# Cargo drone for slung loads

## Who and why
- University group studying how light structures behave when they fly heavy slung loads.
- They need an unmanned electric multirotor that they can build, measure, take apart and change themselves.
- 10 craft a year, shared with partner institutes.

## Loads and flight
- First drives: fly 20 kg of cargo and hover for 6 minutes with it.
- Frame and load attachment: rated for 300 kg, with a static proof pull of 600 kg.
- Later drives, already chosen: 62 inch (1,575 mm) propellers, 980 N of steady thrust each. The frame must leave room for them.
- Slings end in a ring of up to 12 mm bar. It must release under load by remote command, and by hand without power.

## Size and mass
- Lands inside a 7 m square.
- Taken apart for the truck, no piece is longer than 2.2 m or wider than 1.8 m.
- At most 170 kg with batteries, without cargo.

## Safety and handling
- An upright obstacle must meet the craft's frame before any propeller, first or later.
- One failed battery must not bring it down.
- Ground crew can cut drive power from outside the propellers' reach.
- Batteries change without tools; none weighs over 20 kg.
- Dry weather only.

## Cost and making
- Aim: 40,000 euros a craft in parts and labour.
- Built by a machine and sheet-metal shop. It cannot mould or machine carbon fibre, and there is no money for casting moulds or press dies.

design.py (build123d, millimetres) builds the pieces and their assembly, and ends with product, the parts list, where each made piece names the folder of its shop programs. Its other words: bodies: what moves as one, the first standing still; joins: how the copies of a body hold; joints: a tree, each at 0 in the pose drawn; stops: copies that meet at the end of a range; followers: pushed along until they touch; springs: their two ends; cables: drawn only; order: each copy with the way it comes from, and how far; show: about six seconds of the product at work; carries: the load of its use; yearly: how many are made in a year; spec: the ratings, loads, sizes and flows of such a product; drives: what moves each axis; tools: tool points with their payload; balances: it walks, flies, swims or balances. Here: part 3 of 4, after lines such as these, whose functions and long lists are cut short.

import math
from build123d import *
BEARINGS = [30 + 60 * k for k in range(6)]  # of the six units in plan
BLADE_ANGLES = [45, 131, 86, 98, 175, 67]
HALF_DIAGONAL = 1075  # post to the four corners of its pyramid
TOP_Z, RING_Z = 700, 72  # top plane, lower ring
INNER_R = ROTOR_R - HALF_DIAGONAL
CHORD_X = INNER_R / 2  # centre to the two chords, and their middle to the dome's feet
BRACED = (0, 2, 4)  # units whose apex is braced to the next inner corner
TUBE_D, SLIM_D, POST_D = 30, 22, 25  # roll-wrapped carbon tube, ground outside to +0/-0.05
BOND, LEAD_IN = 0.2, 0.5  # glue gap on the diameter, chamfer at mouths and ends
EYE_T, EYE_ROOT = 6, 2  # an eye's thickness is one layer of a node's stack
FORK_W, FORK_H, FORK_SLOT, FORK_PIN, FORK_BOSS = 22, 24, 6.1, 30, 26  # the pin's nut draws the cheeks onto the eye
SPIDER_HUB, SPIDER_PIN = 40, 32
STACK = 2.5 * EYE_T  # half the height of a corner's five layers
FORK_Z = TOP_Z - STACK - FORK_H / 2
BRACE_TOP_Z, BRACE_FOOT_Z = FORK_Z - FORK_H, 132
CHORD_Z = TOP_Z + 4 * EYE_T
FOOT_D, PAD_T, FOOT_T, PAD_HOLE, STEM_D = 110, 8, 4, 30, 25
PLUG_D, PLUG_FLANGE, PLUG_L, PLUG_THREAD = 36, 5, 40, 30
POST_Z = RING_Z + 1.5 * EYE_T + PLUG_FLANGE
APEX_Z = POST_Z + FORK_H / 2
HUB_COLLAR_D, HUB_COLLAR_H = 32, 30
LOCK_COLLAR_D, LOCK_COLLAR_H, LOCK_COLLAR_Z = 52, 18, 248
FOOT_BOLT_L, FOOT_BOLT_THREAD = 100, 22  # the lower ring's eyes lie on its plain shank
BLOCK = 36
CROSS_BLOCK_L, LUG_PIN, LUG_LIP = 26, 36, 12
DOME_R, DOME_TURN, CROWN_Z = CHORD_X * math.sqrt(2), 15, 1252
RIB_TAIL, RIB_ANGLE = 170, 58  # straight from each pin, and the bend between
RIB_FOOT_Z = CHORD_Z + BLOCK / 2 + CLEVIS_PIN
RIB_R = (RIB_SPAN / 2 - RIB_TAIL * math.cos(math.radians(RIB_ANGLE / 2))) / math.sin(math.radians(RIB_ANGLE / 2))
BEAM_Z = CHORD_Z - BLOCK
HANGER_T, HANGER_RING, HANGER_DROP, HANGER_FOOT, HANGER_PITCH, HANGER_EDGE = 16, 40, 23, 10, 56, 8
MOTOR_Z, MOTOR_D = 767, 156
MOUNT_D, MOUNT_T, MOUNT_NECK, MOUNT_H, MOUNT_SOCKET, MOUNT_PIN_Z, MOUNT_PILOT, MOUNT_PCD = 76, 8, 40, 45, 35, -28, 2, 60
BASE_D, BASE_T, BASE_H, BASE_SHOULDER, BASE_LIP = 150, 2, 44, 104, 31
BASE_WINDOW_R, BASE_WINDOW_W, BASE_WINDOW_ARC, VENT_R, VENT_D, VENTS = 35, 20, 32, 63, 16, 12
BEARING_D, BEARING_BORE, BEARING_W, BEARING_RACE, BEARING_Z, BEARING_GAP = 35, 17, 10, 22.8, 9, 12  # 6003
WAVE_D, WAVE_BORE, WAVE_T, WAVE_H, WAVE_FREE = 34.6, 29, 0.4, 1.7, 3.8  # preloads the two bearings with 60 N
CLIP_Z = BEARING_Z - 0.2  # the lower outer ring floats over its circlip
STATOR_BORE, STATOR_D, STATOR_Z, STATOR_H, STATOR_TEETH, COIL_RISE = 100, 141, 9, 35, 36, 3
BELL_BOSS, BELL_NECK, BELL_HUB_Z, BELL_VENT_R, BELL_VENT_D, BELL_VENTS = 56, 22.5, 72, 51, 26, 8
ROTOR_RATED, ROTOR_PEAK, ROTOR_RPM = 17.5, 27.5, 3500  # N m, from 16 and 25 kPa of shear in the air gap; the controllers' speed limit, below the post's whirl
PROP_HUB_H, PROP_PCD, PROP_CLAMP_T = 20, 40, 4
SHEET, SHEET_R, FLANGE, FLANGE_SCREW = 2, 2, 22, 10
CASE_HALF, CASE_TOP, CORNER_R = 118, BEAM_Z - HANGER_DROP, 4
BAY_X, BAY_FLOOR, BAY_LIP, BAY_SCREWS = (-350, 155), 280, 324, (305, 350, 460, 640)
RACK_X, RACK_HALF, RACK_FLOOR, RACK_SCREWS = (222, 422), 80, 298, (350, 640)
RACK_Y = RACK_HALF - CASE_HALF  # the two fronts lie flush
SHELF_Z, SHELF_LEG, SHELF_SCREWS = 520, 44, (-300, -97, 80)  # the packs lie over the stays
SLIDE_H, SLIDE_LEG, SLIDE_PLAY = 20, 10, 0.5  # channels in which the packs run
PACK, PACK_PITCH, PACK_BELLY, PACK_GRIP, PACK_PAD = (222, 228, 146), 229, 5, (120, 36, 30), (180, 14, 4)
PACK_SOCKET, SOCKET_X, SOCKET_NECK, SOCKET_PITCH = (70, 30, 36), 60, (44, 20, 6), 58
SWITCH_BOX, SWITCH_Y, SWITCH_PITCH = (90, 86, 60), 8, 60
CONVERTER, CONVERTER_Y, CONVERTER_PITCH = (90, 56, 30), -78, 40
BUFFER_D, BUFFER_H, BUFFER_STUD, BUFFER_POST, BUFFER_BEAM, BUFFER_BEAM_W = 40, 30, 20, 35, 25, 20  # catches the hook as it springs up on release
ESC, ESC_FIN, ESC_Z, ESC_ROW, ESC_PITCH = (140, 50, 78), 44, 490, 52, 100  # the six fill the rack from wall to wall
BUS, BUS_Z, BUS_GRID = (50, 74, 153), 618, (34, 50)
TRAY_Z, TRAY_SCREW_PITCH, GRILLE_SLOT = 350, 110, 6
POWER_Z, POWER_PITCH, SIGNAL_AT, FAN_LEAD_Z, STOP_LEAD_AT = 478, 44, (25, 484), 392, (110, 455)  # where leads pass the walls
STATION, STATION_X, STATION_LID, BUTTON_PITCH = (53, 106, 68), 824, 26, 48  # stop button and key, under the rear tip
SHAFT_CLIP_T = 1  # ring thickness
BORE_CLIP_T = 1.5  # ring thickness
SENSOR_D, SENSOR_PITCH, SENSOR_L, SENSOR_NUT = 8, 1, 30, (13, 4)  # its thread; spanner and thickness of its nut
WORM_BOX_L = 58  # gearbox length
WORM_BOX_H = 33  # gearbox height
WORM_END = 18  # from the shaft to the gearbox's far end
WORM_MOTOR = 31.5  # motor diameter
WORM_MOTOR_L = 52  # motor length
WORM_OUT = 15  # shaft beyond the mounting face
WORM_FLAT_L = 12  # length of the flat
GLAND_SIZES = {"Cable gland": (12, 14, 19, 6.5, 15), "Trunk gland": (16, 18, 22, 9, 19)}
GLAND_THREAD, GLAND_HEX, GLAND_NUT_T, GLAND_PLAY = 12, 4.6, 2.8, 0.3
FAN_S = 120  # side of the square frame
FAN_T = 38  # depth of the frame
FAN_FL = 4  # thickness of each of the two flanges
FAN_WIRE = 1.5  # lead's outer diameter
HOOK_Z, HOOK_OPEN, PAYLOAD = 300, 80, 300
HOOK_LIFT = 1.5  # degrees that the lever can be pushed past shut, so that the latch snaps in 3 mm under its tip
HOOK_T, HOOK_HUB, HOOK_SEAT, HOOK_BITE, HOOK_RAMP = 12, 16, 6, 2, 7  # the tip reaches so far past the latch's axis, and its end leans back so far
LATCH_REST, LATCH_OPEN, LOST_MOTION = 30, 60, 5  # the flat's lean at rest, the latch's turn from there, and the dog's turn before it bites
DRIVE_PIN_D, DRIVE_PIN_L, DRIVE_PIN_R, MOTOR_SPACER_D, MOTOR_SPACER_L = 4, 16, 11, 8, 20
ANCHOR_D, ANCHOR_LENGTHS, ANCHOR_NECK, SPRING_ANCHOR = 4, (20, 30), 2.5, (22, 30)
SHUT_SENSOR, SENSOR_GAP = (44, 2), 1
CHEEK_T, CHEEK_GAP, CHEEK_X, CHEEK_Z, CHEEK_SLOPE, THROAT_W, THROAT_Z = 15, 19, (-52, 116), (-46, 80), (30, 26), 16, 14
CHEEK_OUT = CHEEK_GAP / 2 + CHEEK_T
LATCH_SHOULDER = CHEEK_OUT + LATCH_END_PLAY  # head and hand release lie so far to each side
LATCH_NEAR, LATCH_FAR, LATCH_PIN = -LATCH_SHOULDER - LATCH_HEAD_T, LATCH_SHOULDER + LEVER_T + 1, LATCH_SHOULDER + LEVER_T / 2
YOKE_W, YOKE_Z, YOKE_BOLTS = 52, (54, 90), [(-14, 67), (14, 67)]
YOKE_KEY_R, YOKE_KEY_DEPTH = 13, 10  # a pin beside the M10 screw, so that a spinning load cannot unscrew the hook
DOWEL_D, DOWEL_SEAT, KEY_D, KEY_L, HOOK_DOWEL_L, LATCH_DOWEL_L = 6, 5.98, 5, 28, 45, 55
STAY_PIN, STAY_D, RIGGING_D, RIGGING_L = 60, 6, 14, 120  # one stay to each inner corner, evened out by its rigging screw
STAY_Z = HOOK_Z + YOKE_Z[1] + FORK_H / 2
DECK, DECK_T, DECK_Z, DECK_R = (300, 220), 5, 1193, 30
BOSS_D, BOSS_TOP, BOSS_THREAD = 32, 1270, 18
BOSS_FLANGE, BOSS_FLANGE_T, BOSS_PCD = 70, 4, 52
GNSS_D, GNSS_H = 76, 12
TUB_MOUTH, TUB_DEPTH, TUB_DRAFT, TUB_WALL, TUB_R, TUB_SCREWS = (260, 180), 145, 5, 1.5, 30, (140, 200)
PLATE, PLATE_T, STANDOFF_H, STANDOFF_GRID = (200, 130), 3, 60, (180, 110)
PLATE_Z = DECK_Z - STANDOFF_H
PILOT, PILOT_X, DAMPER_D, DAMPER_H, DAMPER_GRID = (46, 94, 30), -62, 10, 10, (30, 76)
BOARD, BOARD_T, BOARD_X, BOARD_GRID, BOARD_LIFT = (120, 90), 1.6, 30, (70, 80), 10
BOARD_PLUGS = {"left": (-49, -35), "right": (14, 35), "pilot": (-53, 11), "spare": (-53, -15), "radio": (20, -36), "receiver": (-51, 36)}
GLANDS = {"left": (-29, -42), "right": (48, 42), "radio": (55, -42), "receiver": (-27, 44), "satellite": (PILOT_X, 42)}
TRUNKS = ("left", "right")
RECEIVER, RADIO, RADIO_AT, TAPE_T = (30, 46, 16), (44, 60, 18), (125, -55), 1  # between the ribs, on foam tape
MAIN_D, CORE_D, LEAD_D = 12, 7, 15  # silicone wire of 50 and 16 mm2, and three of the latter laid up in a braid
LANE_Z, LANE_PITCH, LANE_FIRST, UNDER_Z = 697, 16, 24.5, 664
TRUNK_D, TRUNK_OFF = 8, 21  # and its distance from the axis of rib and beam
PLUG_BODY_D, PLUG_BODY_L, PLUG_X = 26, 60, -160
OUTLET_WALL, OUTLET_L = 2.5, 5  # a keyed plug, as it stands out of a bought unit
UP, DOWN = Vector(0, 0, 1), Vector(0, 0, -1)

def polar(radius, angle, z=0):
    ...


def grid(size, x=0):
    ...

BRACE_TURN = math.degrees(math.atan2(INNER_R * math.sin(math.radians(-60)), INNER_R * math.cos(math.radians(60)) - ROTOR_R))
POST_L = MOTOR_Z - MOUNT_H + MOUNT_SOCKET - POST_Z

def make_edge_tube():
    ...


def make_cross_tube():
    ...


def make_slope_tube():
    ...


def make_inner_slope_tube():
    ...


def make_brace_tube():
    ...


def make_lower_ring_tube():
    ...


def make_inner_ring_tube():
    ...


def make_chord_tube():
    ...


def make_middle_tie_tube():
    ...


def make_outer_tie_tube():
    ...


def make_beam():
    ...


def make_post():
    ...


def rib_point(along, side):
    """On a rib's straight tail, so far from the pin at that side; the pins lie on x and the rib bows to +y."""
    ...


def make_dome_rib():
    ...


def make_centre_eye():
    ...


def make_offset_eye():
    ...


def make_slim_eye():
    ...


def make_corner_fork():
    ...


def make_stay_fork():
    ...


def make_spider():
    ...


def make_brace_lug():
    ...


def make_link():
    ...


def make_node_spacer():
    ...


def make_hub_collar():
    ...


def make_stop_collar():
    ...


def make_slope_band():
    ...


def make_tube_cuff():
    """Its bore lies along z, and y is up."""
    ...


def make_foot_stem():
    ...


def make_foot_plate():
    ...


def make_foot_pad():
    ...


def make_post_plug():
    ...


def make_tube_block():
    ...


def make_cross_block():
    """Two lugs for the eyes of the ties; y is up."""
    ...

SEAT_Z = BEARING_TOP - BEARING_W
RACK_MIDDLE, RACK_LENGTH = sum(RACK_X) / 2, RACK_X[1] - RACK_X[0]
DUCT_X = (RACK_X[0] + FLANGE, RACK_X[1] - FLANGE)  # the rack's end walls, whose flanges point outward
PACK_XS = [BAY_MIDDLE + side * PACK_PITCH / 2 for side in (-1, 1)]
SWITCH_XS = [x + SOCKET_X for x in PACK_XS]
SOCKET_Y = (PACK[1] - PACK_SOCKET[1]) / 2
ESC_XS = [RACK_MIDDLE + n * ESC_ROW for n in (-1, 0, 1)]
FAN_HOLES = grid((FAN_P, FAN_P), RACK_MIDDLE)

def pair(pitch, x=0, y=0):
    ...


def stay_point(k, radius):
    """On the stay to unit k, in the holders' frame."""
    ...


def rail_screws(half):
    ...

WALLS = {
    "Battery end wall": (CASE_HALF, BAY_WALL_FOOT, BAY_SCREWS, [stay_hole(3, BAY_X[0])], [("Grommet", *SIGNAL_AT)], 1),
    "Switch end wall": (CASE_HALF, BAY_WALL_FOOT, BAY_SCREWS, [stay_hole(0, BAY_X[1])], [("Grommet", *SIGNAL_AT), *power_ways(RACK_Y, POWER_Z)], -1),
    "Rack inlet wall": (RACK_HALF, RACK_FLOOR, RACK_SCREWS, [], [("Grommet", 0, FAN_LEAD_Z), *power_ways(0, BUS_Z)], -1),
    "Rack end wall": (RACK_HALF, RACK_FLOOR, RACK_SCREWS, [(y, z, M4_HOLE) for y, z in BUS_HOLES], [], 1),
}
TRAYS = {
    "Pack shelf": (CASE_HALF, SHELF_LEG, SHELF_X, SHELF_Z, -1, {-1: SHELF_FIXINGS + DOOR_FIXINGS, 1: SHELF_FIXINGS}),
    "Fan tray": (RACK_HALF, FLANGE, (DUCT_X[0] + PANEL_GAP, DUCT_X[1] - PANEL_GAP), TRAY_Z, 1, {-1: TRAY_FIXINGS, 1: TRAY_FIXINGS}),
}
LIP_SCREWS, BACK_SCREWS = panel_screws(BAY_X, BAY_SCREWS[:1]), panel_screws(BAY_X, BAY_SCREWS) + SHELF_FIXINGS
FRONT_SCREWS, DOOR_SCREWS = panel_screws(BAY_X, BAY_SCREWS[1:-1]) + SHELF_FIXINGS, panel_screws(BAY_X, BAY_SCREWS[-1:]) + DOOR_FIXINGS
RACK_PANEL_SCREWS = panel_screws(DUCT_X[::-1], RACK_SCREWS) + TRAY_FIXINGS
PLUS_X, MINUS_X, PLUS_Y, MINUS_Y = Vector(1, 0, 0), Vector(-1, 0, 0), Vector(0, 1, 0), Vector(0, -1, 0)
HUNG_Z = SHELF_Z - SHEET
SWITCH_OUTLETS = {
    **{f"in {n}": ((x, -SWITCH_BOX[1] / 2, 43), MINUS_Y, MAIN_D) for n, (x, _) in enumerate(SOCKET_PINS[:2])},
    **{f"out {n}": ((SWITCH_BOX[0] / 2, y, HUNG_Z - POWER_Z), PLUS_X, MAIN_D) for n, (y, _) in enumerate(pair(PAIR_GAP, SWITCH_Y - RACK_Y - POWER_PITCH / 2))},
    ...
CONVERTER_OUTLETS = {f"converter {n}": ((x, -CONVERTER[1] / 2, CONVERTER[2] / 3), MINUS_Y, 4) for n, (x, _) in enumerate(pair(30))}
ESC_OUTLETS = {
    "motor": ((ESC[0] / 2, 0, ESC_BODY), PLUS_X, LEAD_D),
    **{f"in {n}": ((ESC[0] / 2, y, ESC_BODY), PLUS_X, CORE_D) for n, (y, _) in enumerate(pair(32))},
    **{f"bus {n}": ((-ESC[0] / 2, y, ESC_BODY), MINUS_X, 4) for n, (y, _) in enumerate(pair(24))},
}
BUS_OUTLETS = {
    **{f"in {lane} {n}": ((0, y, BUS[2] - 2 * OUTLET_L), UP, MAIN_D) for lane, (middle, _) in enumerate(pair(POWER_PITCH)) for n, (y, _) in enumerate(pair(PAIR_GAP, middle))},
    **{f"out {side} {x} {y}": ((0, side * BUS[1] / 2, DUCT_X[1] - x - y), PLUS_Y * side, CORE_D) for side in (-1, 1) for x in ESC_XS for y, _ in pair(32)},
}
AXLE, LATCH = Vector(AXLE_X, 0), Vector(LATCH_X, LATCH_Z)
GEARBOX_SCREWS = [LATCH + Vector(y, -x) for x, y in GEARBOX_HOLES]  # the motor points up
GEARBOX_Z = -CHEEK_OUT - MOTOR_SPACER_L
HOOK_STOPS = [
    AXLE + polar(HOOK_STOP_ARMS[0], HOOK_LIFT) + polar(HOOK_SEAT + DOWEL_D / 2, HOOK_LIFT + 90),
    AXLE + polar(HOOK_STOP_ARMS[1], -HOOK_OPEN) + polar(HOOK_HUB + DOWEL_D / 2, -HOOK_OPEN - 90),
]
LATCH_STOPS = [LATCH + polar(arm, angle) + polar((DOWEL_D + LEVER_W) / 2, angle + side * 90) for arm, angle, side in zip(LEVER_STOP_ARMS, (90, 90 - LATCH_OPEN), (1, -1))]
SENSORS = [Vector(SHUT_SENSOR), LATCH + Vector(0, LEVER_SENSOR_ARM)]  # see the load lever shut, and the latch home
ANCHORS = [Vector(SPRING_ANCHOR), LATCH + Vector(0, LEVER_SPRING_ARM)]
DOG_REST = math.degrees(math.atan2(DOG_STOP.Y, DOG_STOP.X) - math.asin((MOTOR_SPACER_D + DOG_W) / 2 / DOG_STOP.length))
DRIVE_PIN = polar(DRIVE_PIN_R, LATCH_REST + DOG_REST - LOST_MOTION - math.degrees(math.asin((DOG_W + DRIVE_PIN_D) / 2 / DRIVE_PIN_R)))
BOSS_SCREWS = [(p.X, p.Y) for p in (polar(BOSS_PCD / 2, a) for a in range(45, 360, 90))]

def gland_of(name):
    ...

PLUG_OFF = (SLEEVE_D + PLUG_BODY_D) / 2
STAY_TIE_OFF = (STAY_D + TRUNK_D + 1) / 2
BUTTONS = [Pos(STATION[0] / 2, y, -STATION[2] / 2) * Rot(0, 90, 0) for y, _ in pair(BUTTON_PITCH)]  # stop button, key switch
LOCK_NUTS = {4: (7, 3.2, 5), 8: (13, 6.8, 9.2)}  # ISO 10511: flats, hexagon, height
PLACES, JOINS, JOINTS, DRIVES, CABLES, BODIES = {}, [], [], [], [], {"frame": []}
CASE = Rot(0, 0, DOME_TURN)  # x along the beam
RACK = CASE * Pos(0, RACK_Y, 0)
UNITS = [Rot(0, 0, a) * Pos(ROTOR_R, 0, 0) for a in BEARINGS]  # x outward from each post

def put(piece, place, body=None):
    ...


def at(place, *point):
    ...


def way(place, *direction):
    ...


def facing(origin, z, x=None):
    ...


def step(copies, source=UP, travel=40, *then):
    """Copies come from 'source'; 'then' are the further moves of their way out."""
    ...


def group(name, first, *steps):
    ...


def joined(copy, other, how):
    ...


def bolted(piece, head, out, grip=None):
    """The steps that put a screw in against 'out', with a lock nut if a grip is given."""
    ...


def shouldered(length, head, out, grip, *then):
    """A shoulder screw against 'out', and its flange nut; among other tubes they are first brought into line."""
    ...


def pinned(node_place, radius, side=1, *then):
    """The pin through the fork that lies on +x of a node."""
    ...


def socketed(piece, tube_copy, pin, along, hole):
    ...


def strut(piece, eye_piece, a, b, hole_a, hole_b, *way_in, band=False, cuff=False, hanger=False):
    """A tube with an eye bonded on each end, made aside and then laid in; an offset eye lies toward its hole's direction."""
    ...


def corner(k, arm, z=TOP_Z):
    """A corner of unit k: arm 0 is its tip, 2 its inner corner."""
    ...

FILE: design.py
def post(k):
    unit = UNITS[k]
    copy = put("Post", unit * facing((0, 0, POST_Z + POST_L / 2), (0, 1, 0), UP))

    def slid_on(piece, z, turn=0):
        return step(joined(put(piece, unit * Pos(0, 0, z) * Rot(0, 0, turn)), copy, "glue"), UP, POST_Z + POST_L - z + FORK_H)

    steps = [step(joined(put("Post plug", unit * Pos(0, 0, POST_Z)), copy, "glue"), DOWN, PLUG_L + 5), slid_on("Spider", APEX_Z)]
    if k in BRACED:
        steps.append(slid_on("Brace lug", BRACE_FOOT_Z, BRACE_TURN))
    stop = unit * Pos(0, 0, LOCK_COLLAR_Z) * Rot(0, 0, 90)
    steps += [step(put("Stop collar", stop * Pos(0, 0, -LOCK_COLLAR_H / 2)), UP, POST_L), *bolted("Cap screw M6x16", at(stop, POST_D / 2 + 16, 0, 0), way(stop, 1, 0, 0))]
    steps += [slid_on("Hub collar", TOP_Z - FORK_H / 2 - HUB_COLLAR_H), slid_on("Spider", TOP_Z), slid_on("Motor mount", MOTOR_Z)]
    steps[-1]["travel"] = MOUNT_H
    pin = put("Spring pin 6x40", unit * facing((0, MOUNT_NECK / 2, MOTOR_Z + MOUNT_PIN_Z), (0, 1, 0)))
    return copy, [*steps, step(joined(pin, f"Motor mount-{k + 1}", "press"), way(unit, 0, 1, 0), 45)]


def pyramid(k):
    """One of the six units that travel separately."""
    first, steps = post(k)
    arms = [UNITS[k] * Rot(0, 0, 90 * arm) for arm in range(4)]
    for n, arm in enumerate(arms):
        side, fork = way(arm, 0, 1, 0), arm * Pos(HALF_DIAGONAL, 0, FORK_Z) * Rot(0, 0, 180)
        pieces = ("Inner slope tube", "Centre eye") if n == 2 else ("Slope tube", "Slim eye")  # the cargo presses on the inner one
        steps += strut(*pieces, at(arm, SPIDER_PIN, 0, APEX_Z), at(fork, FORK_PIN, 0, 0), side, side, way(arm, 1, 0, 0), 30, band=n != 2)
        steps += pinned(arm * Pos(0, 0, APEX_Z), SPIDER_PIN)
        steps += [step(put("Stay fork" if n == 2 else "Corner fork", fork), way(arm, 1, 0, 1), 40), *pinned(fork, FORK_PIN)]
    steps.append(step(put("Node spacer", Pos(corner(k, 0, TOP_Z - STACK)))))
    for n in (0, 2):
        steps += strut("Edge tube", "Offset eye", corner(k, n), corner(k, n + 1), DOWN, DOWN)
    for n, arm in enumerate(arms):
        steps += strut("Cross tube", "Centre eye", at(arm, SPIDER_PIN, 0, TOP_Z), corner(k, n), way(arm, 0, 1, 0), UP, UP, 30, cuff=n % 2 == 1, hanger=(k, n) == (STOP_UNIT, 0))
        steps += pinned(arm * Pos(0, 0, TOP_Z), SPIDER_PIN, 1, UP * 150)
    for n in (1, 3):
        steps += strut("Edge tube", "Offset eye", corner(k, n), corner(k, n + 1), UP, UP)
    steps += bolted("Cap screw M8x70", corner(k, 0, FORK_Z - FORK_H / 2), DOWN, FORK_H + STACK + 1.5 * EYE_T)
    return [group(f"unit {k + 1}", first, *steps), step(f"@unit {k + 1}", polar(1, BEARINGS[k]), 300)]


def links(k):
    """Two links and two bolts join unit k to the next."""
    a, b, out = corner(k, 1), corner(k + 1, 3), polar(1, BEARINGS[k] + 30)
    place = facing((a + b) / 2, UP, b - a)
    steps = [step(put("Link", place * Pos(0, 0, -STACK)), out, 60), step(put("Link", place * Pos(0, 0, STACK - EYE_T)))]
    for end in (a, b):
        steps += bolted("Cap screw M8x80", end - UP * (STACK + FORK_H), DOWN, FORK_H + 2 * STACK)
    if k in (3, 4):  # the front unit is carried by two rings
        steps.append(step(put("Eye nut M8", Pos((b if k == 3 else a) + UP * (STACK + LOCK_NUTS[8][2]))), UP, 20))
    return steps


def rings():
    steps = []
    for k in (0, 2, 4, 1, 3, 5):  # low and high struts by turns
        side, inward = (UP, DOWN)[k % 2 == 0], polar(-1, BEARINGS[k] + 30)
        z = TOP_Z + side.Z * EYE_T
        steps += strut("Inner ring tube", "Offset eye", corner(k, 2, z), corner(k + 1, 2, z), side, side, UP if k % 2 else inward, 60)
    for k in (0, 2, 4, 1, 3, 5):
        steps += strut("Lower ring tube", ("Offset eye", "Centre eye")[k % 2], at(UNITS[k], 0, 0, RING_Z), at(UNITS[(k + 1) % 6], 0, 0, RING_Z), UP, UP, DOWN, 30)
    return steps


def foot(k):
    unit = UNITS[k]
    plate = put("Foot plate", unit * Pos(0, 0, PAD_T))
    steps = [step(put("Foot stem", unit * Pos(0, 0, PAD_T + FOOT_T)), way(unit, 1, 0, 0), 40), group(f"foot {k + 1}", plate, step(joined(put("Foot pad", unit), plate, "glue"), DOWN, 10))]
    return [*steps, step(f"@foot {k + 1}", way(unit, 1, 0, 0), 90), *bolted(f"Hexagon bolt M8x{FOOT_BOLT_L}", at(unit, 0, 0, PAD_T), DOWN)]


def brace(k):
    lug = UNITS[k] * Pos(0, 0, BRACE_FOOT_Z) * Rot(0, 0, BRACE_TURN)
    fork, side = facing(corner(k - 1, 2, BRACE_TOP_Z), UP, way(lug, -1, 0, 0)), way(lug, 0, 1, 0)
    steps = strut("Brace tube", "Centre eye", at(lug, SPIDER_PIN, 0, 0), at(fork, FORK_PIN, 0, 0), side, side, way(lug, 1, 0, 0), 45, DOWN * TOP_Z)
    bolt = pinned(lug, SPIDER_PIN, -1)
    bolt[0] = step(bolt[0]["put"], -side, 37, polar(200, BEARINGS[k] + 140))  # between two sloping struts
    return [*steps, *bolt, step(put("Corner fork", fork), (way(lug, 1, 0, 0) + DOWN).normalized(), 40), *pinned(fork, FORK_PIN)]


def chords():
    """Two chords across the inner hexagon, three ties square to them, and the bolts of the inner corners."""
    steps, sides = [], [Rot(0, 0, BEARINGS[k]) * Pos(0, 0, CHORD_Z) for k in (5, 2)]
    for n, side in enumerate(sides):
        along, middle = way(side, 0, 1, 0), at(side, CHORD_X, 0, 0)
        copy, half = put("Chord tube", facing(middle, UP, along)), INNER_R * math.sqrt(3) / 2
        blocks = [step(joined(put(piece, facing(middle + along * y, along, UP.cross(along))), copy, "glue"), along * (y or 1), half - abs(y)) for piece, y in (("Cross block", 0), ("Tube block", -CHORD_X), ("Tube block", CHORD_X))]
        eyes = [socketed("Offset eye", copy, middle + along * (end * half), along * -end, DOWN) for end in (-1, 1)]
        steps += [group(f"chord {n + 1}", copy, *blocks, *eyes), step(f"@chord {n + 1}")]
    steps += strut("Middle tie tube", "Offset eye", *[at(side, CHORD_X - LUG_PIN, 0, 0) for side in sides], DOWN, DOWN)
    for side in sides:
        steps += strut("Outer tie tube", "Offset eye", at(side, CHORD_X + LUG_PIN, 0, 0), at(side, INNER_R, 0, 0), DOWN, DOWN)
        for x in (-LUG_PIN, LUG_PIN):
            steps += shouldered(12, at(side, CHORD_X + x, 0, -EYE_T / 2), UP, BLOCK / 2 - EYE_T / 2)
    for k in range(6):
        under = FORK_H * (2 if (k + 1) % 6 in BRACED else 1)
        steps += bolted("Cap screw M8x110" if under > FORK_H else "Cap screw M8x80", corner(k, 2, TOP_Z - STACK - under), DOWN, under + 2 * STACK + EYE_T)
    return steps


HOOK = CASE * Pos(0, 0, HOOK_Z) * Rot(90, 0, 0)  # y up, z toward the front
SENSOR_PLACES = [HOOK * facing(SENSORS[0] + DOWN * (HOOK_T / 2 + SENSOR_GAP), DOWN), HOOK * facing(SENSORS[1] + UP * (LATCH_SHOULDER - SENSOR_GAP), DOWN)]
ANCHOR_TOP = LATCH_SHOULDER + ANCHOR_LENGTHS[0]
SPRING_ENDS = [at(HOOK, *(a + (b - a).normalized() * ANCHOR_D / 2 + UP * (ANCHOR_TOP - ANCHOR_NECK))) for a, b in (ANCHORS, ANCHORS[::-1])]


def cargo_hook():
    axle, latch, front = HOOK * Pos(AXLE), HOOK * Pos(LATCH), way(HOOK, 0, 0, 1)
    drive, turn = latch * Pos(0, 0, GEARBOX_Z), Rot(0, 0, DOG_REST)
    motor = [put(piece, drive * Rot(0, 0, -90)) for piece in ("Hook gearbox", "Hook motor", "Hook motor tags")] + [put("Hook motor shaft", drive * turn, "release")]
    dog, leaning = put("Drive dog", drive * turn * Pos(0, 0, WORM_OUT - WORM_FLAT_L), "release"), latch * Rot(0, 0, -LATCH_REST)
    shaft, pivot, hook = put("Latch shaft", leaning, "latch"), put("Hook axle", axle, "hook"), put("Hook", HOOK, "hook")
    lever = put("Hand release", latch * Pos(0, 0, LATCH_PIN), "latch")

    def cheek(name, z, side, *more):
        """With its bushes and its sensor, whose nut is on the cheek's rear face."""
        plate, place = put("Hook cheek", HOOK * Pos(0, 0, z)), SENSOR_PLACES[side > 0]
        bushes = [joined(put("Hook bush", seat * facing((0, 0, side * CHEEK_GAP / 2), (0, 0, -side))), plate, "press") for seat in (axle, latch)]
        sensor = [step(put("Proximity switch", place), -front, 25), step(put("Thin nut M8x1", HOOK * facing(SENSORS[side > 0] + UP * z, DOWN)), -front, 20)]
        return [group(name, plate, step(bushes, front * -side, 20), *sensor, *more), step("@" + name, front, 70)]

    def keyed(place, body, *pieces, piece="Spring pin 5x28"):
        pin = put(piece, place, body)
        JOINS.extend([pin, other, "press"] for other in pieces)
        return step(pin, way(place, 0, 0, 1), 35)

    def anchored(n, body, other):
        return keyed(HOOK * Pos(ANCHORS[n] + UP * ANCHOR_TOP), body, other, piece=f"Grooved pin 4x{ANCHOR_LENGTHS[1 - n]}")

    drive_pin = keyed(leaning * facing(DRIVE_PIN + DOWN * (LATCH_SHOULDER + LEAD_IN + DRIVE_PIN_L), DOWN), "latch", shaft, piece="Spring pin 4x16")
    steps = [step(dog, front, 20), step([put("Motor spacer", HOOK * Pos(spot + UP * GEARBOX_Z)) for spot in GEARBOX_SCREWS], front), group("latch", shaft, drive_pin), step("@latch", front, 20)]
    steps += cheek("back cheek", -CHEEK_OUT, -1)
    for spot in GEARBOX_SCREWS:
        steps += bolted("Button screw M4x40", at(HOOK, spot.X, spot.Y, -CHEEK_GAP / 2), front)
    steps += [group("load lever", hook, step(pivot, front), keyed(axle * facing((0, KEY_L / 2, 0), (0, 1, 0)), "hook", hook, pivot)), step("@load lever", front, 60)]
    dowels = [put(f"Dowel 6x{length}", HOOK * Pos(spot.X, spot.Y, -HOOK_DOWEL_L / 2)) for spots, length in ((HOOK_STOPS, HOOK_DOWEL_L), (LATCH_STOPS, LATCH_DOWEL_L)) for spot in spots]
    JOINS.extend([dowel, f"Hook cheek-{n}", "press"] for dowel in dowels for n in (1, 2))
    steps += [step(put("Hook yoke", HOOK), front), step(dowels, front), *cheek("front cheek", CHEEK_GAP / 2, 1, anchored(0, None, "Hook cheek-2"))]
    steps += [group("hand release", lever, anchored(1, "latch", lever)), step("@hand release", front, 25), keyed(latch * facing((-KEY_L / 2, 0, LATCH_PIN), (-1, 0, 0)), "latch", shaft, lever)]
    steps.append(step(put("Latch spring", facing(SPRING_ENDS[0], SPRING_ENDS[1] - SPRING_ENDS[0])), front, 20))
    for x, y in YOKE_BOLTS:
        steps += bolted("Cap screw M8x60", at(HOOK, x, y, CHEEK_OUT), front, 2 * CHEEK_OUT)
    spider = put("Stay spider", Pos(0, 0, STAY_Z) * Rot(0, 0, BEARINGS[0]))
    steps += [step(spider), keyed(HOOK * facing((YOKE_KEY_R, YOKE_Z[1] - YOKE_KEY_DEPTH + KEY_L, 0), (0, 1, 0)), None, spider, "Hook yoke-1"), *bolted("Cap screw M10x45", Vector(0, 0, STAY_Z + FORK_H / 2), UP)]
    steps = [{"group": "cargo hook", "steps": [{"put": motor}, *steps]}, step("@cargo hook", DOWN, 200)]
    for k, bearing in enumerate(BEARINGS):
        low, high = Rot(0, 0, bearing) * Pos(0, 0, STAY_Z), facing(corner(k, 2, FORK_Z), UP, polar(-1, bearing))
        a, b = at(low, STAY_PIN, 0, 0), at(high, FORK_PIN, 0, 0)
        stay = {"put": [put("Stay", facing((a + b) / 2, way(low, 0, 1, 0), b - a))], "in_place": "threaded"}
        bolt = pinned(low, STAY_PIN, -1)
        if k == 1:  # up through the hatch, behind the gear motor
            bolt[0] = step(bolt[0]["put"], way(low, 0, -1, 0), 33, polar(40, bearing), DOWN * STAY_Z)
        steps += [stay, *bolt, *pinned(high, FORK_PIN, (1, -1)[k % 2])]
    hinge = {"type": "hinge", "on": "frame", "axis": list(-front)}
    JOINTS.append({"name": "release", **hinge, "moves": "release", "at": list(latch.position), "range": [0, LOST_MOTION + LATCH_OPEN]})
    JOINTS.append({"name": "latch", **hinge, "moves": "latch", "at": list(latch.position), "range": [0, LATCH_OPEN]})
    # the lever falls open under its load, and is pushed shut by hand
    JOINTS.append({"name": "hook", **hinge, "moves": "hook", "at": list(axle.position), "range": [-HOOK_LIFT, HOOK_OPEN], "after": {"release": LOST_MOTION + LATCH_OPEN}, "holds_by": [hook, shaft]})
    DRIVES.append({"joint": "release", "by": [motor[0], motor[-1]], "rated": 3.5, "peak": 7, "speed": 48, "brake": True})  # no brake, but a worm that locks itself
    return steps


BAY_HANGERS = [BAY_X[0] + SHEET + HANGER_T / 2, BAY_X[1] - SHEET - HANGER_T / 2]
RACK_HANGERS = [DUCT_X[0] - SHEET - HANGER_T / 2, DUCT_X[1] + SHEET + HANGER_T / 2]


def beam():
    along = way(CASE, 1, 0, 0)
    copy = put("Beam", CASE * Pos(0, 0, BEAM_Z))
    fittings = [*(("Case hanger", x) for x in BAY_HANGERS + RACK_HANGERS), ("Tube block", DOME_R), ("Tube block", -DOME_R)]
    steps = [step(joined(put(piece, facing(at(CASE, x, 0, BEAM_Z), along, UP.cross(along))), copy, "glue"), along * x, DOME_R + 2 * BLOCK - abs(x)) for piece, x in fittings]
    steps += [step(joined(put("Beam plug", facing(at(CASE, end * (DOME_R + BLOCK / 2), 0, BEAM_Z), along * end)), copy, "glue"), along * end, 15) for end in (-1, 1)]
    return [group("beam", copy, *steps), step("@beam", DOWN, TOP_Z)]


def rib_place(arm):
    low, high = at(arm, DOME_R, 0, RIB_FOOT_Z), at(arm, SPIDER_PIN, 0, CROWN_Z)
    return facing((low + high) / 2, way(arm, 0, 1, 0), high - low)


def dome():
    steps, arms = [], [CASE * Rot(0, 0, 90 * n) for n in range(4)]
    for n, arm in enumerate(arms):
        steps.append(step(put("Clevis", arm * Pos(DOME_R, 0, CHORD_Z + BLOCK / 2))))
        steps += bolted("Cap screw M8x50", at(arm, DOME_R, 0, CHORD_Z - BLOCK / 2), DOWN) if n % 2 else bolted("Cap screw M8x90", at(arm, DOME_R, 0, BEAM_Z - BLOCK / 2), DOWN)
    crown = put("Spider", CASE * Pos(0, 0, CROWN_Z))
    boss = joined(put("Crown boss", CASE * Pos(0, 0, DECK_Z + DECK_T)), crown, "glue")
    for n, arm in enumerate(arms):
        place = rib_place(arm)
        rib = put("Dome rib", place)
        eyes = [socketed("Centre eye", rib, at(place, *rib_point(0, end)), way(place, *(rib_point(1, end) - rib_point(0, end))), way(place, 0, 0, 1)) for end in (-1, 1)]
        steps += [group(f"rib {n + 1}", rib, *eyes), step(f"@rib {n + 1}", way(place, 0, 1, 0), 50), *pinned(arm * Pos(0, 0, RIB_FOOT_Z), DOME_R)]
        if n == 0:
            steps += [group("crown", crown, step(boss, DOWN, 35)), step("@crown", way(arm, -1, 0, 0), 40)]
        steps += pinned(arm * Pos(0, 0, CROWN_Z), SPIDER_PIN)
    return steps


def panel(piece, holder, half, side):
    """A flat panel on the front (-1) or the back (1) of a holder."""
    return put(piece, holder * Pos(0, side * half + (SHEET if side > 0 else 0), 0) * Rot(90, 0, 0))


def panel_fixings(holder, half, points, side, piece="Button screw M4x8"):
    return step([put(piece, holder * facing((x, side * (half + SHEET), z), (0, side, 0))) for x, z in points], way(holder, 0, side, 0), 12)


def wall_unit(piece, place, holes):
    """A bought box on a wall, shelf or panel, and its screws through the sheet."""
    return [step(put(piece, place), way(place, 0, 0, 1), 25), step([put("Button screw M4x10", place * Pos(x, y, -SHEET) * Rot(180, 0, 0)) for x, y in holes], way(place, 0, 0, -1), 15)]


def clinched(copy, place, half, points, side):
    return step([joined(put("Clinch nut M4", place * facing((x, side * (half - SHEET), z), (0, -side, 0))), copy, "press") for x, z in points], way(place, 0, -side, 0), 6)

def wall(piece, holder, x, rail_piece):
    """An end wall with its clinch nuts, grommets and top rail."""
    half, _, screws, _, grommets, flanges = WALLS[piece]
    place = holder * Pos(x, 0, 0)
    copy, out = put(piece, place), way(place, -flanges, 0, 0)
    steps = [clinched(copy, place, half, [(flanges * (FLANGE - FLANGE_SCREW), z) for z in screws], side) for side in (-1, 1)]
    steps += [step(joined(put(name, place * facing((0, y, z), (-flanges, 0, 0))), copy, "snap"), out, 15) for name, y, z in grommets]
    steps.append(step(put(rail_piece, place * Pos(flanges * (SHEET + HANGER_T / 2), 0, CASE_TOP)), UP, 25))
    steps.append(step([put("Button screw M4x12", place * facing((0, y, z), (-flanges, 0, 0))) for y, z in rail_screws(half)], out, 15))
    return [group(piece.lower(), copy, *steps), step("@" + piece.lower(), way(holder, -1 if x < sum(BAY_X if half == CASE_HALF else RACK_X) / 2 else 1, 0, 0))]


def hung(place, xs, z=CASE_TOP):
    """Screws from above, through the feet of hangers."""
    return step([put("Cap screw M6x20", place * Pos(x, y, z + HANGER_FOOT)) for x in xs for y, _ in pair(HANGER_PITCH)], UP, 22)


SWITCHES = [facing((x, SWITCH_Y, HUNG_Z), DOWN, PLUS_X) for x in SWITCH_XS]
CONVERTERS = [facing((x, CONVERTER_Y, HUNG_Z), DOWN, PLUS_X) for x in SWITCH_XS]


def shelf():
    """With the packs' slides and sockets on it, and each pack's switch and converter and the hook's buffer under it."""
    copy, nuts = put("Pack shelf", CASE), TRAYS["Pack shelf"][-1]
    steps = [clinched(copy, CASE, CASE_HALF, nuts[side], side) for side in nuts]
    for x, side in [(x, side) for x in PACK_XS for side in (-1, 1)]:
        back = (x + side * (PACK[0] / 2 + SLIDE_PLAY + SHEET), 0, SHELF_Z + SLIDE_H / 2)
        steps.append(step(joined(put("Pack slide", CASE * facing(back, (-side, 0, 0), PLUS_Y)), copy, "glue")))
    for x, switch, converter in zip(SWITCH_XS, SWITCHES, CONVERTERS):
        steps += wall_unit("Pack socket", CASE * Pos(x, SOCKET_Y, SHELF_Z), pair(SOCKET_PITCH))
        steps += wall_unit("Main switch", CASE * switch, pair(SWITCH_PITCH)) + wall_unit("Converter", CASE * converter, pair(CONVERTER_PITCH))
    post_z = HUNG_Z - BUFFER_BEAM - BUFFER_POST
    steps.append(step(joined(put("Buffer beam", CASE * Pos(0, 0, HUNG_Z - BUFFER_BEAM / 2) * Rot(0, 0, 90)), copy, "glue"), DOWN, 50))
    steps += [step(put("Standoff M8x35", CASE * Pos(0, 0, post_z)), DOWN), *bolted("Button screw M8x40", Vector(0, 0, SHELF_Z), UP), step(put("Buffer", Pos(0, 0, post_z)), DOWN)]
    return [group("shelf", copy, *steps), step("@shelf", way(CASE, 0, -1, 0), 2 * CASE_HALF + 10)]


def battery_bay():
    shell = put("Battery shell", CASE)
    grommet = joined(put("Grommet", CASE * facing((STOP_LEAD_AT[0], CASE_HALF + SHEET, STOP_LEAD_AT[1]), PLUS_Y)), shell, "snap")
    steps = [step(grommet, way(CASE, 0, 1, 0), 10), *wall("Battery end wall", CASE, BAY_X[0], "Bay rail"), *wall("Switch end wall", CASE, BAY_X[1], "Bay rail"), *shelf()]
    steps += [panel_fixings(CASE, CASE_HALF, BACK_SCREWS, 1), panel_fixings(CASE, CASE_HALF, LIP_SCREWS, -1)]
    return [group("battery bay", shell, *steps), step("@battery bay", DOWN, 400), hung(CASE, BAY_HANGERS)]


CONTROLLERS = {(side, x): facing((x, side * RACK_HALF, ESC_Z), (0, -side, 0), UP) for side in (-1, 1) for x in ESC_XS}
FUSE_BLOCK = facing((DUCT_X[1], 0, BUS_Z), MINUS_X, UP)
FAN_TOP = TRAY_Z + SHEET + FAN_T


def rack():
    """A chimney: the fan in its floor blows up through the controllers' fins."""
    tray_copy, nuts = put("Fan tray", RACK), TRAYS["Fan tray"][-1]
    fan = RACK * facing((RACK_MIDDLE, 0, FAN_TOP), DOWN, PLUS_Y)
    steps = [*(clinched(tray_copy, RACK, RACK_HALF, nuts[side], side) for side in nuts), step([put("Fan frame", fan), put("Fan rotor", fan)])]
    for x, y in FAN_HOLES:
        nut = put("Lock nut M4", RACK * Pos(x, y, TRAY_Z + SHEET + FAN_FL))
        steps += [*bolted("Button screw M4x12", at(RACK, x, y, TRAY_Z), DOWN), step(nut, UP, 8, way(RACK, x - RACK_MIDDLE, 0, 0) * 40)]
    steps += wall("Rack inlet wall", RACK, DUCT_X[0], "Rack rail") + wall("Rack end wall", RACK, DUCT_X[1], "Rack rail")
    steps += wall_unit("Fuse block", RACK * FUSE_BLOCK, grid(BUS_GRID))
    steps[-2] = step(steps[-2]["put"], way(RACK, 0, -1, 0), 2 * RACK_HALF)
    for side, name in ((-1, "rack front"), (1, "rack back")):
        plate = panel("Rack panel", RACK, RACK_HALF, side)
        fittings = [one for x in ESC_XS for one in wall_unit("Speed controller", RACK * CONTROLLERS[side, x], pair(ESC_PITCH))]
        steps += [group(name, plate, *fittings), step("@" + name, way(RACK, 0, side, 0), 90), panel_fixings(RACK, RACK_HALF, RACK_PANEL_SCREWS, side)]
    return [group("rack", tray_copy, *steps), step("@rack", DOWN, 100), hung(CASE, RACK_HANGERS)]


def batteries():
    front = way(CASE, 0, -1, 0)
    steps = [step(panel("Battery front", CASE, CASE_HALF, -1), front, 4.5, DOWN * 100), panel_fixings(CASE, CASE_HALF, FRONT_SCREWS, -1)]
    steps += [step(put("Battery pack", CASE * Pos(x, 0, SHELF_Z)), front, 2 * CASE_HALF) for x in PACK_XS]
    door = panel("Battery door", CASE, CASE_HALF, -1)
    pads = [joined(put("Pack pad", CASE * facing((x, -CASE_HALF, SHELF_Z + SLIDE_H), PLUS_Y, PLUS_X)), door, "glue") for x in PACK_XS]
    return [*steps, group("door", door, step(pads, -front, 10)), step("@door", front, 20, way(CASE, 1, 0, 0) * 560, DOWN * TOP_Z), panel_fixings(CASE, CASE_HALF, DOOR_SCREWS, -1, "Thumb screw")]


STOP_UNIT = 1
STOP_PLACE = UNITS[STOP_UNIT] * Pos(STATION_X, 0, TOP_Z - HANGER_DROP)
STOP_HANGER_X = STATION_X - STATION[0] / 4


def stop_station():
    """Under the rear tip, outside the propellers' discs."""
    station = [put("Stop station", STOP_PLACE), put("Stop button head", STOP_PLACE * BUTTONS[0])]
    return [step(station, way(STOP_PLACE, 0, -1, 0), 120), hung(UNITS[STOP_UNIT], [STOP_HANGER_X], TOP_Z - HANGER_DROP)]


def avionics():
    def each(piece, points, z, up=True):
        return [put(piece, CASE * Pos(x, y, z) * Rot(0 if up else 180, 0, 0)) for x, y in points]

    deck, plate = put("Avionics deck", CASE * Pos(0, 0, DECK_Z)), put("Avionics plate", CASE * Pos(0, 0, PLATE_Z))
    board_z, under, top, between_ribs = PLATE_Z + BOARD_LIFT, PLATE_Z - PLATE_T, DECK_Z + DECK_T, way(CASE, 1, -1, 0) * 900
    posts, dampers, pillars = grid(STANDOFF_GRID), grid(DAMPER_GRID, PILOT_X), grid(BOARD_GRID, BOARD_X)
    pilot = [group("autopilot", put("Flight controller", CASE * Pos(PILOT_X, 0, PLATE_Z + DAMPER_H)), step(each("Damper", dampers, PLATE_Z), DOWN, 12)), step("@autopilot"), step(each("Lock nut M4", dampers, under, False), DOWN, 12)]
    board = [step(each("Standoff M3x10", pillars, PLATE_Z)), step(each("Cap screw M3x8", pillars, under, False), DOWN, 10), step(put("Hub board", CASE * Pos(BOARD_X, 0, board_z))), step(each("Cap screw M3x6", pillars, board_z + BOARD_T))]
    stack = group("stack", plate, *pilot, *board)
    radios = [joined(put(piece, CASE * Pos(side * RADIO_AT[0], side * RADIO_AT[1], top)), deck, "glue") for piece, side in (("Radio receiver", -1), ("Data radio", 1))]
    glands = []
    for piece in GLAND_SIZES:
        places = [place for name, place in GLANDS.items() if gland_of(name) == piece]
        glands += [step(each(piece, places, top), UP, 15), step(each(piece + " nut", places, DECK_Z, False), DOWN, 12)]
    return [
        group("deck", deck, step(radios), *glands, step(each("Standoff M4x60", posts, PLATE_Z), DOWN), step(each("Button screw M4x12", posts, top))), step("@deck", DOWN, 250, between_ribs),
        step(each("Button screw M4x16", BOSS_SCREWS, DECK_Z, False), DOWN, 20), step(each("Lock nut M4", BOSS_SCREWS, top + BOSS_FLANGE_T), UP, 10),
        stack, step("@stack", DOWN, 70), step(each("Button screw M4x10", posts, under, False), DOWN, 15),
        step(put("Avionics tub", CASE * Pos(0, 0, DECK_Z) * Rot(180, 0, 0)), DOWN, 120, between_ribs), step(each("Button screw M4x12", grid(TUB_SCREWS), top), UP, 15),
        step(each("Lock nut M4", grid(TUB_SCREWS), DECK_Z - TUB_WALL, False), DOWN, 160, between_ribs), step(put("Satellite receiver", Pos(0, 0, BOSS_TOP)), UP, 20),
    ]


def lead_vents(k):
    """The three vents of the base through which the stator's tails enter; the first is on the side of the cross tube where the lead runs."""
    return [polar(VENT_R, 180 + (1 if k < 3 else -1) * n * 180 / VENTS) for n in (1, -1, 3)]


def motor(k):
    name, seat = f"rotor {k + 1}", UNITS[k] * Pos(0, 0, MOTOR_Z)
    spin = seat * Rot(0, 0, BLADE_ANGLES[k] - BEARINGS[k])
    base, bell, shaft = put("Motor base", seat), put("Motor bell", spin, name), put("Motor shaft", spin, name)
    stator, magnets = joined(put("Stator", seat), base, "glue"), joined(put("Magnet ring", spin, name), bell, "glue")

    def bearing(z):
        return [put("Bearing outer ring", seat * Pos(0, 0, z)), joined(put("Bearing inner ring", spin * Pos(0, 0, z), name), shaft, "press")]

    upper, lower, between = bearing(SEAT_Z), bearing(BEARING_Z), Pos(0, 0, BEARING_Z + BEARING_W)
    joined(upper[0], base, "press")
    steps = [step([joined(put("Motor grommet", seat * facing(vent, DOWN)), base, "snap") for vent in lead_vents(k)], DOWN, 10), step(stator), step(upper, DOWN, BASE_H)]
    steps += [step(put("Bearing spacer", seat * between * Pos(0, 0, WAVE_H)), DOWN), step(put("Inner spacer", spin * between, name), DOWN), step(put("Wave washer", seat * between), DOWN), step(lower, DOWN, BASE_H)]
    steps.append(step(joined(put("Bore circlip", seat * Pos(0, 0, CLIP_Z - BORE_CLIP_T)), base, "snap"), DOWN, 12))
    steps += [group(name, bell, step(joined(shaft, bell, "press"), UP, 70), step(magnets, DOWN, 10)), step("@" + name, UP, 50)]
    steps.append(step(joined(put("Shaft circlip", spin * Pos(0, 0, BEARING_Z - SHAFT_CLIP_T), name), shaft, "snap"), DOWN, 12))
    screws = [step(put("Cap screw M6x20", seat * facing(polar(MOUNT_PCD / 2, a, -MOUNT_T), DOWN)), DOWN, 22, way(seat, *polar(1, a)) * 200) for a in range(45, 360, 90)]
    JOINTS.append({"name": name, "type": "hinge", "on": "frame", "moves": name, "at": list(seat.position), "axis": list(UP if k % 2 else DOWN)})
    DRIVES.append({"joint": name, "by": [stator, magnets], "rated": ROTOR_RATED, "peak": ROTOR_PEAK, "speed": 6 * ROTOR_RPM, "brake": False})
    return [group(f"motor {k + 1}", base, *steps), step(f"@motor {k + 1}"), *screws]


def propeller(k):
    name, hub = f"rotor {k + 1}", UNITS[k] * Pos(0, 0, MOTOR_Z + BELL_HUB_Z) * Rot(0, 0, BLADE_ANGLES[k] - BEARINGS[k])
    screws = [put("Cap screw M6x35", hub * Pos(polar(PROP_PCD / 2, 45 + 90 * n, PROP_HUB_H + PROP_CLAMP_T)), name) for n in range(4)]
    return [step(put(("Propeller CW", "Propeller CCW")[k % 2], hub, name)), step(put("Propeller clamp", hub * Pos(0, 0, PROP_HUB_H), name)), step(screws)]


# ================================================================ wiring
def lead(d, colour, place, *points):
    """A cable from corner to corner, with bends of a little over three diameters."""
    points = [at(place, *p) for p in points]
    runs = [(b - a).normalized() for a, b in zip(points, points[1:])]
    through = [(points[0], runs[0])]
    for point, before, after in zip(points[1:], runs, runs[1:]):
        reach = 3.15 * d * math.tan(math.radians(before.get_angle(after)) / 2)
        through += [(point - before * reach, before), (point + after * reach, after)]
    CABLES.append({"d": d, "finish": f"{colour} rubber", "through": [["frame", list(p), list(run)] for p, run in [*through, (points[-1], runs[-1])]]})


def tied(piece, tube_copy, origin, along, toward):
    return {"put": [joined(put(piece, facing(origin, along, toward)), tube_copy, "tie")], "in_place": "tied"}


def outlet(place, outlets, name, further=0):
    """Where a cable leaves its plug on a bought unit, or so much further on."""
    point, out, _ = outlets[name]
    return at(place, *(Vector(point) + out * (OUTLET_L + further)))


def motor_lead(k, sense, lane):
    """From a controller along the inner ring (sense 1: anticlockwise), out beside the cross tube, and through a plug into the motor."""
    unit, apothem = UNITS[k], INNER_R * math.cos(math.radians(30)) - LANE_FIRST - lane * LANE_PITCH
    start = outlet(Pos(0, RACK_Y, 0) * CONTROLLERS[sense, ESC_XS[2 - lane]], ESC_OUTLETS, "motor")
    y = start.Y + sense * (32 + LANE_PITCH * lane)
    points = [at(CASE, *p) for p in (start, (start.X, start.Y, LANE_Z), (start.X + 80, y, LANE_Z))]
    points.append(at(CASE, (apothem + y * math.sin(math.radians(DOME_TURN))) / math.cos(math.radians(DOME_TURN)), y, LANE_Z))
    points += [polar(apothem / math.cos(math.radians(30)), sense * (30 + 60 * n), LANE_Z) for n in range(lane)]
    side, inner = -sense, -HALF_DIAGONAL
    if k:
        points.append(at(Rot(0, 0, sense * 60 * lane), apothem, sense * (INNER_R / 2 - 290), LANE_Z))
        points.append(at(Rot(0, 0, sense * 60 * lane), apothem, sense * (INNER_R / 2 - 190), UNDER_Z))
    else:
        points[-1:] = [at(CASE, 580, y, LANE_Z), at(CASE, 690, y, UNDER_Z)]
    vents = lead_vents(k)
    middle = Vector(PLUG_X, vents[0].Y, TOP_Z + math.sqrt(PLUG_OFF**2 - vents[0].Y ** 2))
    outward = [(inner + 150, side * LANE_FIRST, UNDER_Z), (inner + 280, side * LANE_FIRST, TOP_Z), (PLUG_X - 170, side * LANE_FIRST, TOP_Z), middle - PLUS_X * 80, middle - PLUS_X * PLUG_BODY_L / 2]
    lead(LEAD_D, "black", Pos(), *points, *[at(unit, *p) for p in outward])
    for vent, angle in zip(vents, (90, 210, 330)):
        tail = middle + Vector(PLUG_BODY_L / 2, side * polar(0.6 * CORE_D, angle).X, polar(0.6 * CORE_D, angle).Y)
        lead(CORE_D, "black", unit, tail, tail + PLUS_X * 12, vent + UP * tail.Z, vent + UP * (MOTOR_Z + STATOR_Z - COIL_RISE))
    along, cross = way(unit, 1, 0, 0), f"Cross tube-{4 * k + 3}"
    plug = put("Motor plug", facing(at(unit, *middle), along))
    sleeve = next(a for a, b, _ in JOINS if b == cross)
    steps = [step(plug, way(unit, 0, side, 0), 30), tied("Plug tie", sleeve, at(unit, PLUG_X, 0, TOP_Z), along, way(unit, 0, middle.Y, middle.Z - TOP_Z))]
    joined(steps[-1]["put"][0], plug, "tie")
    return steps + [tied("Lead tie", cross, at(unit, x, 0, TOP_Z), along, way(unit, 0, side, 0)) for x in (-420, -740)]


GAP_X = (BAY_X[1] + DUCT_X[0]) / 2  # where leads climb between the two holders


def power_leads():
    block = Pos(0, RACK_Y, 0) * FUSE_BLOCK
    for lane, (switch, converter) in enumerate(zip(SWITCHES, CONVERTERS)):
        for name, d, colour in (("in 0", MAIN_D, "red"), ("in 1", MAIN_D, "black"), ("pack", 4, "grey")):
            end = outlet(switch, SWITCH_OUTLETS, name)
            lead(d, colour, CASE, (end.X, SOCKET_Y, SHELF_Z - SOCKET_NECK[2]), (end.X, SOCKET_Y, end.Z), end)
        for n, colour in enumerate(("red", "black")):
            lead(4, colour, CASE, outlet(switch, SWITCH_OUTLETS, f"converter {n}"), outlet(converter, CONVERTER_OUTLETS, f"converter {n}"))
            start, end = outlet(switch, SWITCH_OUTLETS, f"out {n}"), outlet(block, BUS_OUTLETS, f"in {lane} {1 - n}")
            aside = [start + PLUS_X * (23 - 3 * n), (start.X + 103 - 3 * n, end.Y, POWER_Z)] if lane == 0 else []  # passes in front of the other switch
            lead(MAIN_D, colour, CASE, start, *aside, (GAP_X, end.Y, POWER_Z), (GAP_X, end.Y, BUS_Z), end)
    for (side, x), place in CONTROLLERS.items():
        for n, colour in enumerate(("red", "black")):
            end = outlet(place, ESC_OUTLETS, f"in {n}")
            lead(CORE_D, colour, RACK, (end.X, side * (BUS[1] / 2 + OUTLET_L), BUS_Z), (end.X, end.Y, BUS_Z), end)


BOARD_TOP, DECK_TOP = PLATE_Z + BOARD_LIFT + BOARD_T + 10, DECK_Z + DECK_T


def plug_to_gland(name):
    """From a plug of the hub board up through the deck."""
    (x, y), gland = BOARD_PLUGS[name], Vector(GLANDS[name])
    return [(BOARD_X + x, y, BOARD_TOP), gland + UP * (DECK_Z - GLAND_THREAD - 2)]


def trunks():
    """One for each pack's lane: from the hub board down inside a rib, along the beam, and to that pack's switch."""
    ties, over = [], BEAM_Z + TRUNK_OFF + 6
    for name, switch, side in zip(TRUNKS, SWITCHES, (-1, 1)):
        arm, end = CASE * Rot(0, 0, 90 - 90 * side), outlet(switch, SWITCH_OUTLETS, name)
        place = rib_place(arm)
        centre = Vector(0, rib_point(RIB_TAIL, 1).Y - RIB_R * math.cos(math.radians(RIB_ANGLE / 2)))
        inside = [centre + polar(RIB_R - TRUNK_OFF, 90 + a) for a in range(-24, 33, 7)]
        points = [at(CASE, *p) for p in (*plug_to_gland(name), (*GLANDS[name], DECK_TOP + 54), (side * 150, side * 36, DECK_TOP + 20))]
        points += [at(place, *p) for p in inside] + [at(arm, DOME_R - 50, 0, RIB_FOOT_Z + 40), at(arm, DOME_R - 75, 0, over)]
        drop, ties_at = (GAP_X + 6, (RACK_MIDDLE, RACK_X[1] + 40)) if side > 0 else (BAY_X[0] - 45, (BAY_X[0] - 120,))
        ends = [(drop + side * 45, 0, over), (drop, end.Y, over), (drop, end.Y, end.Z), end]
        lead(TRUNK_D, "black", Pos(), *points, *[at(CASE, *p) for p in ends])
        ties += [tied("Beam tie", "Beam-1", at(CASE, x, 0, BEAM_Z), way(CASE, 1, 0, 0), UP) for x in ties_at]
        ties += [tied("Trunk tie", f"Dome rib-{2 - side}", at(place, *(centre + polar(RIB_R, 90 + a))), way(place, *polar(1, a)), way(place, *polar(-1, 90 + a))) for a in (-17, 18)]
    return ties


def stop_lead():
    """Out of the bay's back, up the rear stay, and under the cross tubes to the tip."""
    unit, (x, z), under = UNITS[STOP_UNIT], STOP_LEAD_AT, TOP_Z - TRUNK_OFF
    start, rope = outlet(SWITCHES[1], SWITCH_OUTLETS, "stop"), way(CASE, *(stay_point(STOP_UNIT, 1) - stay_point(STOP_UNIT, 0)))
    aside, nose = way(unit, 0, -1, 0), at(STOP_PLACE, -STATION[0] / 2 - GLAND_SIZES["Trunk gland"][2], 0, -STATION[2] / 2)
    beside = [at(CASE, *stay_point(STOP_UNIT, r)) + aside * STAY_TIE_OFF for r in (300, 360, 520, 560)]
    points = [at(CASE, *p) for p in (start, start + PLUS_Y * 8, (x, CASE_HALF - 20, z), (x, CASE_HALF + 30, z))]
    inner = [(-1290, -10, 580), (-HALF_DIAGONAL, 45, 590), (-920, 45, 660), (-840, 0, under), (-260, 0, under), (-50, 30, under - 16), (50, 30, under - 16), (200, 0, under), (640, 0, under)]
    lead(TRUNK_D, "yellow", Pos(), *points, beside[0], beside[-1], *[at(unit, *p) for p in inner], nose - way(unit, 1, 0, 0) * 50, nose)
    ties = [tied("Stay tie", f"Stay-{STOP_UNIT + 1}", point - aside * STAY_TIE_OFF, rope, aside) for point in beside[1:3]]
    return ties + [tied("Trunk tie", f"Cross tube-{4 * STOP_UNIT + (1 if x > 0 else 3)}", at(unit, x, 0, TOP_Z), way(unit, 1, 0, 0), DOWN) for x in (-680, -370, 260, 580)]


def control_leads():
    left, right = SWITCHES
    lead(TRUNK_D, "black", CASE, outlet(left, SWITCH_OUTLETS, "right"), outlet(right, SWITCH_OUTLETS, "left"))
    # the hook's motor and its two sensors, with slack for its sway
    for n, colour in ((1, "red"), (2, "black")):
        start, tag = outlet(right, SWITCH_OUTLETS, f"hook {n}"), LATCH + Vector((2 * n - 3) * 0.33 * WORM_MOTOR, WORM_BOX_L - WORM_END + WORM_MOTOR_L + 8, GEARBOX_Z - WORM_BOX_H / 2)
        end = Vector(tag.X, -tag.Z, HOOK_Z + tag.Y)
        lead(2.5, colour, CASE, start, start + DOWN * 12, (end.X, end.Y + 14, (start.Z + end.Z) / 2), end + UP * 12, end)
    for n, spot in zip((0, 3), SENSORS):
        start, rear = outlet(right, SWITCH_OUTLETS, f"hook {n}"), at(SENSOR_PLACES[n > 0], 0, 0, SENSOR_L)
        bend = Vector(spot.X, CHEEK_OUT + (24, 12)[n > 0], HOOK_Z + spot.Y)
        way_up = [bend, bend + UP * 40, (start.X + 8, start.Y + 16, start.Z - 50), start + DOWN * 15, start]
        lead(3, "grey", Pos(), rear, *[at(CASE, *p) for p in way_up])
    # the fan, and the two buses from controller to controller
    rack_frame, low = Pos(0, RACK_Y, 0), ESC_Z - ESC[0] / 2 - OUTLET_L - 13
    chain = [(1, x) for x in ESC_XS] + [(-1, x) for x in ESC_XS[::-1]]
    plugs = [outlet(rack_frame * CONTROLLERS[one], ESC_OUTLETS, f"bus {n}") for one in chain for n in (1, 0)]
    for a, b in zip(plugs[1::2], plugs[2::2]):
        lead(4, "grey", CASE, a, (a.X, a.Y, low), (b.X, b.Y, low), b)
    start, z = outlet(right, SWITCH_OUTLETS, "bus"), FAN_LEAD_Z + 4
    lead(4, "grey", CASE, start, (BAY_X[1] + 18, start.Y, start.Z), (GAP_X + 15, RACK_Y + 3, z), (plugs[0].X, RACK_Y + 3, z), (plugs[0].X, plugs[0].Y, low), plugs[0])
    for (y, _), colour in zip(pair(FAN_WIRE), ("red", "black")):
        start, z = outlet(right, SWITCH_OUTLETS, "fan") + PLUS_Y * y, FAN_TOP - FAN_WIRE / 2
        lead(FAN_WIRE, colour, CASE, start, (BAY_X[1] + 10, start.Y, start.Z), (GAP_X + 8, RACK_Y + y, z), (RACK_MIDDLE - FAN_S / 2, RACK_Y + y, z))
    # under the crown: flight controller, satellite receiver and both radios
    pilot_top, above = PLATE_Z + DAMPER_H + PILOT[2] - 14, DECK_TOP + GLAND_SIZES["Cable gland"][2] + 12
    for name, d, end in (("pilot", 5, (PILOT_X + 6, 28)), ("spare", 4, (PILOT_X + 6, -28))):
        (x, y), arch = BOARD_PLUGS[name], pilot_top + 4 * d
        lead(d, "red", CASE, (BOARD_X + x, y, BOARD_TOP), (BOARD_X + x, y, arch), (*end, arch), (*end, pilot_top))
    for name, size, side in (("receiver", RECEIVER, -1), ("radio", RADIO, 1)):
        face, z = Vector(RADIO_AT[0] - size[0] / 2, RADIO_AT[1]) * side, DECK_TOP + TAPE_T + size[2] / 3
        lead(3, "black", CASE, *plug_to_gland(name), (*GLANDS[name], above), face + Vector(-side * 26, 0, above), face + Vector(-side * 10, 0, z), face + UP * z)
    x, y = GLANDS["satellite"]
    rim = Vector(x, y).normalized() * GNSS_D / 2
    lead(3, "black", CASE, (x, y, pilot_top), (x, y, BOSS_TOP + 3), (rim.X, rim.Y, BOSS_TOP + 3))


def wiring():
    steps = []
    for k, sense, lane in ((0, 1, 0), (1, 1, 1), (2, 1, 2), (5, -1, 0), (4, -1, 1), (3, -1, 2)):
        steps += motor_lead(k, sense, lane)
    for n, k in enumerate((0, 2, 4, 1, 3, 5)):
        z, side = TOP_Z + (EYE_T if k % 2 else -EYE_T), Rot(0, 0, BEARINGS[k] + 30)
        if k != 2:  # no lead runs along the far left side
            steps.append(tied("Ring tie", f"Inner ring tube-{n + 1}", at(side, INNER_R * math.cos(math.radians(30)), -85, z), way(side, 0, 1, 0), way(side, -LANE_FIRST - 2 * LANE_PITCH, 0, LANE_Z - z)))
    power_leads()
    control_leads()
    return steps + trunks() + stop_lead()


def for_each(work, units=range(6)):
    return [one for k in units for one in work(k)]


ORDER = [*for_each(pyramid), *for_each(links), *rings(), *for_each(foot), *for_each(brace, BRACED), *chords(), *beam(), *dome(), *battery_bay(), *rack(), *cargo_hook(), *avionics(), *stop_station(), *for_each(motor), *wiring(), *batteries(), *for_each(propeller)]


def copies(name, piece):
    return [place * piece for place in PLACES[name]]


if __name__ == "__main__":
    assembly = Compound(children=[
        *copies("Edge tube", make_edge_tube()),  # Edge tube
        *copies("Cross tube", make_cross_tube()),  # Cross tube
        *copies("Slope tube", make_slope_tube()),  # Slope tube
        *copies("Inner slope tube", make_inner_slope_tube()),  # Inner slope tube
        *copies("Brace tube", make_brace_tube()),  # Brace tube
        *copies("Lower ring tube", make_lower_ring_tube()),  # Lower ring tube
        *copies("Inner ring tube", make_inner_ring_tube()),  # Inner ring tube
        *copies("Chord tube", make_chord_tube()),  # Chord tube
        *copies("Middle tie tube", make_middle_tie_tube()),  # Middle tie tube
        *copies("Outer tie tube", make_outer_tie_tube()),  # Outer tie tube
        *copies("Beam", make_beam()),  # Beam
        *copies("Post", make_post()),  # Post
        *copies("Dome rib", make_dome_rib()),  # Dome rib
        *copies("Centre eye", make_centre_eye()),  # Centre eye
        *copies("Offset eye", make_offset_eye()),  # Offset eye
        *copies("Slim eye", make_slim_eye()),  # Slim eye
        *copies("Corner fork", make_corner_fork()),  # Corner fork
        *copies("Stay fork", make_stay_fork()),  # Stay fork
        *copies("Spider", make_spider()),  # Spider
        *copies("Brace lug", make_brace_lug()),  # Brace lug
        *copies("Link", make_link()),  # Link
        *copies("Node spacer", make_node_spacer()),  # Node spacer
        *copies("Post plug", make_post_plug()),  # Post plug
        *copies("Hub collar", make_hub_collar()),  # Hub collar
        *copies("Stop collar", make_stop_collar()),  # Stop collar
        *copies("Slope band", make_slope_band()),  # Slope band
        *copies("Tube cuff", make_tube_cuff()),  # Tube cuff
        *copies("Foot stem", make_foot_stem()),  # Foot stem
        *copies("Foot plate", make_foot_plate()),  # Foot plate
        *copies("Foot pad", make_foot_pad()),  # Foot pad
        *copies("Tube block", make_tube_block()),  # Tube block
        *copies("Cross block", make_cross_block()),  # Cross block
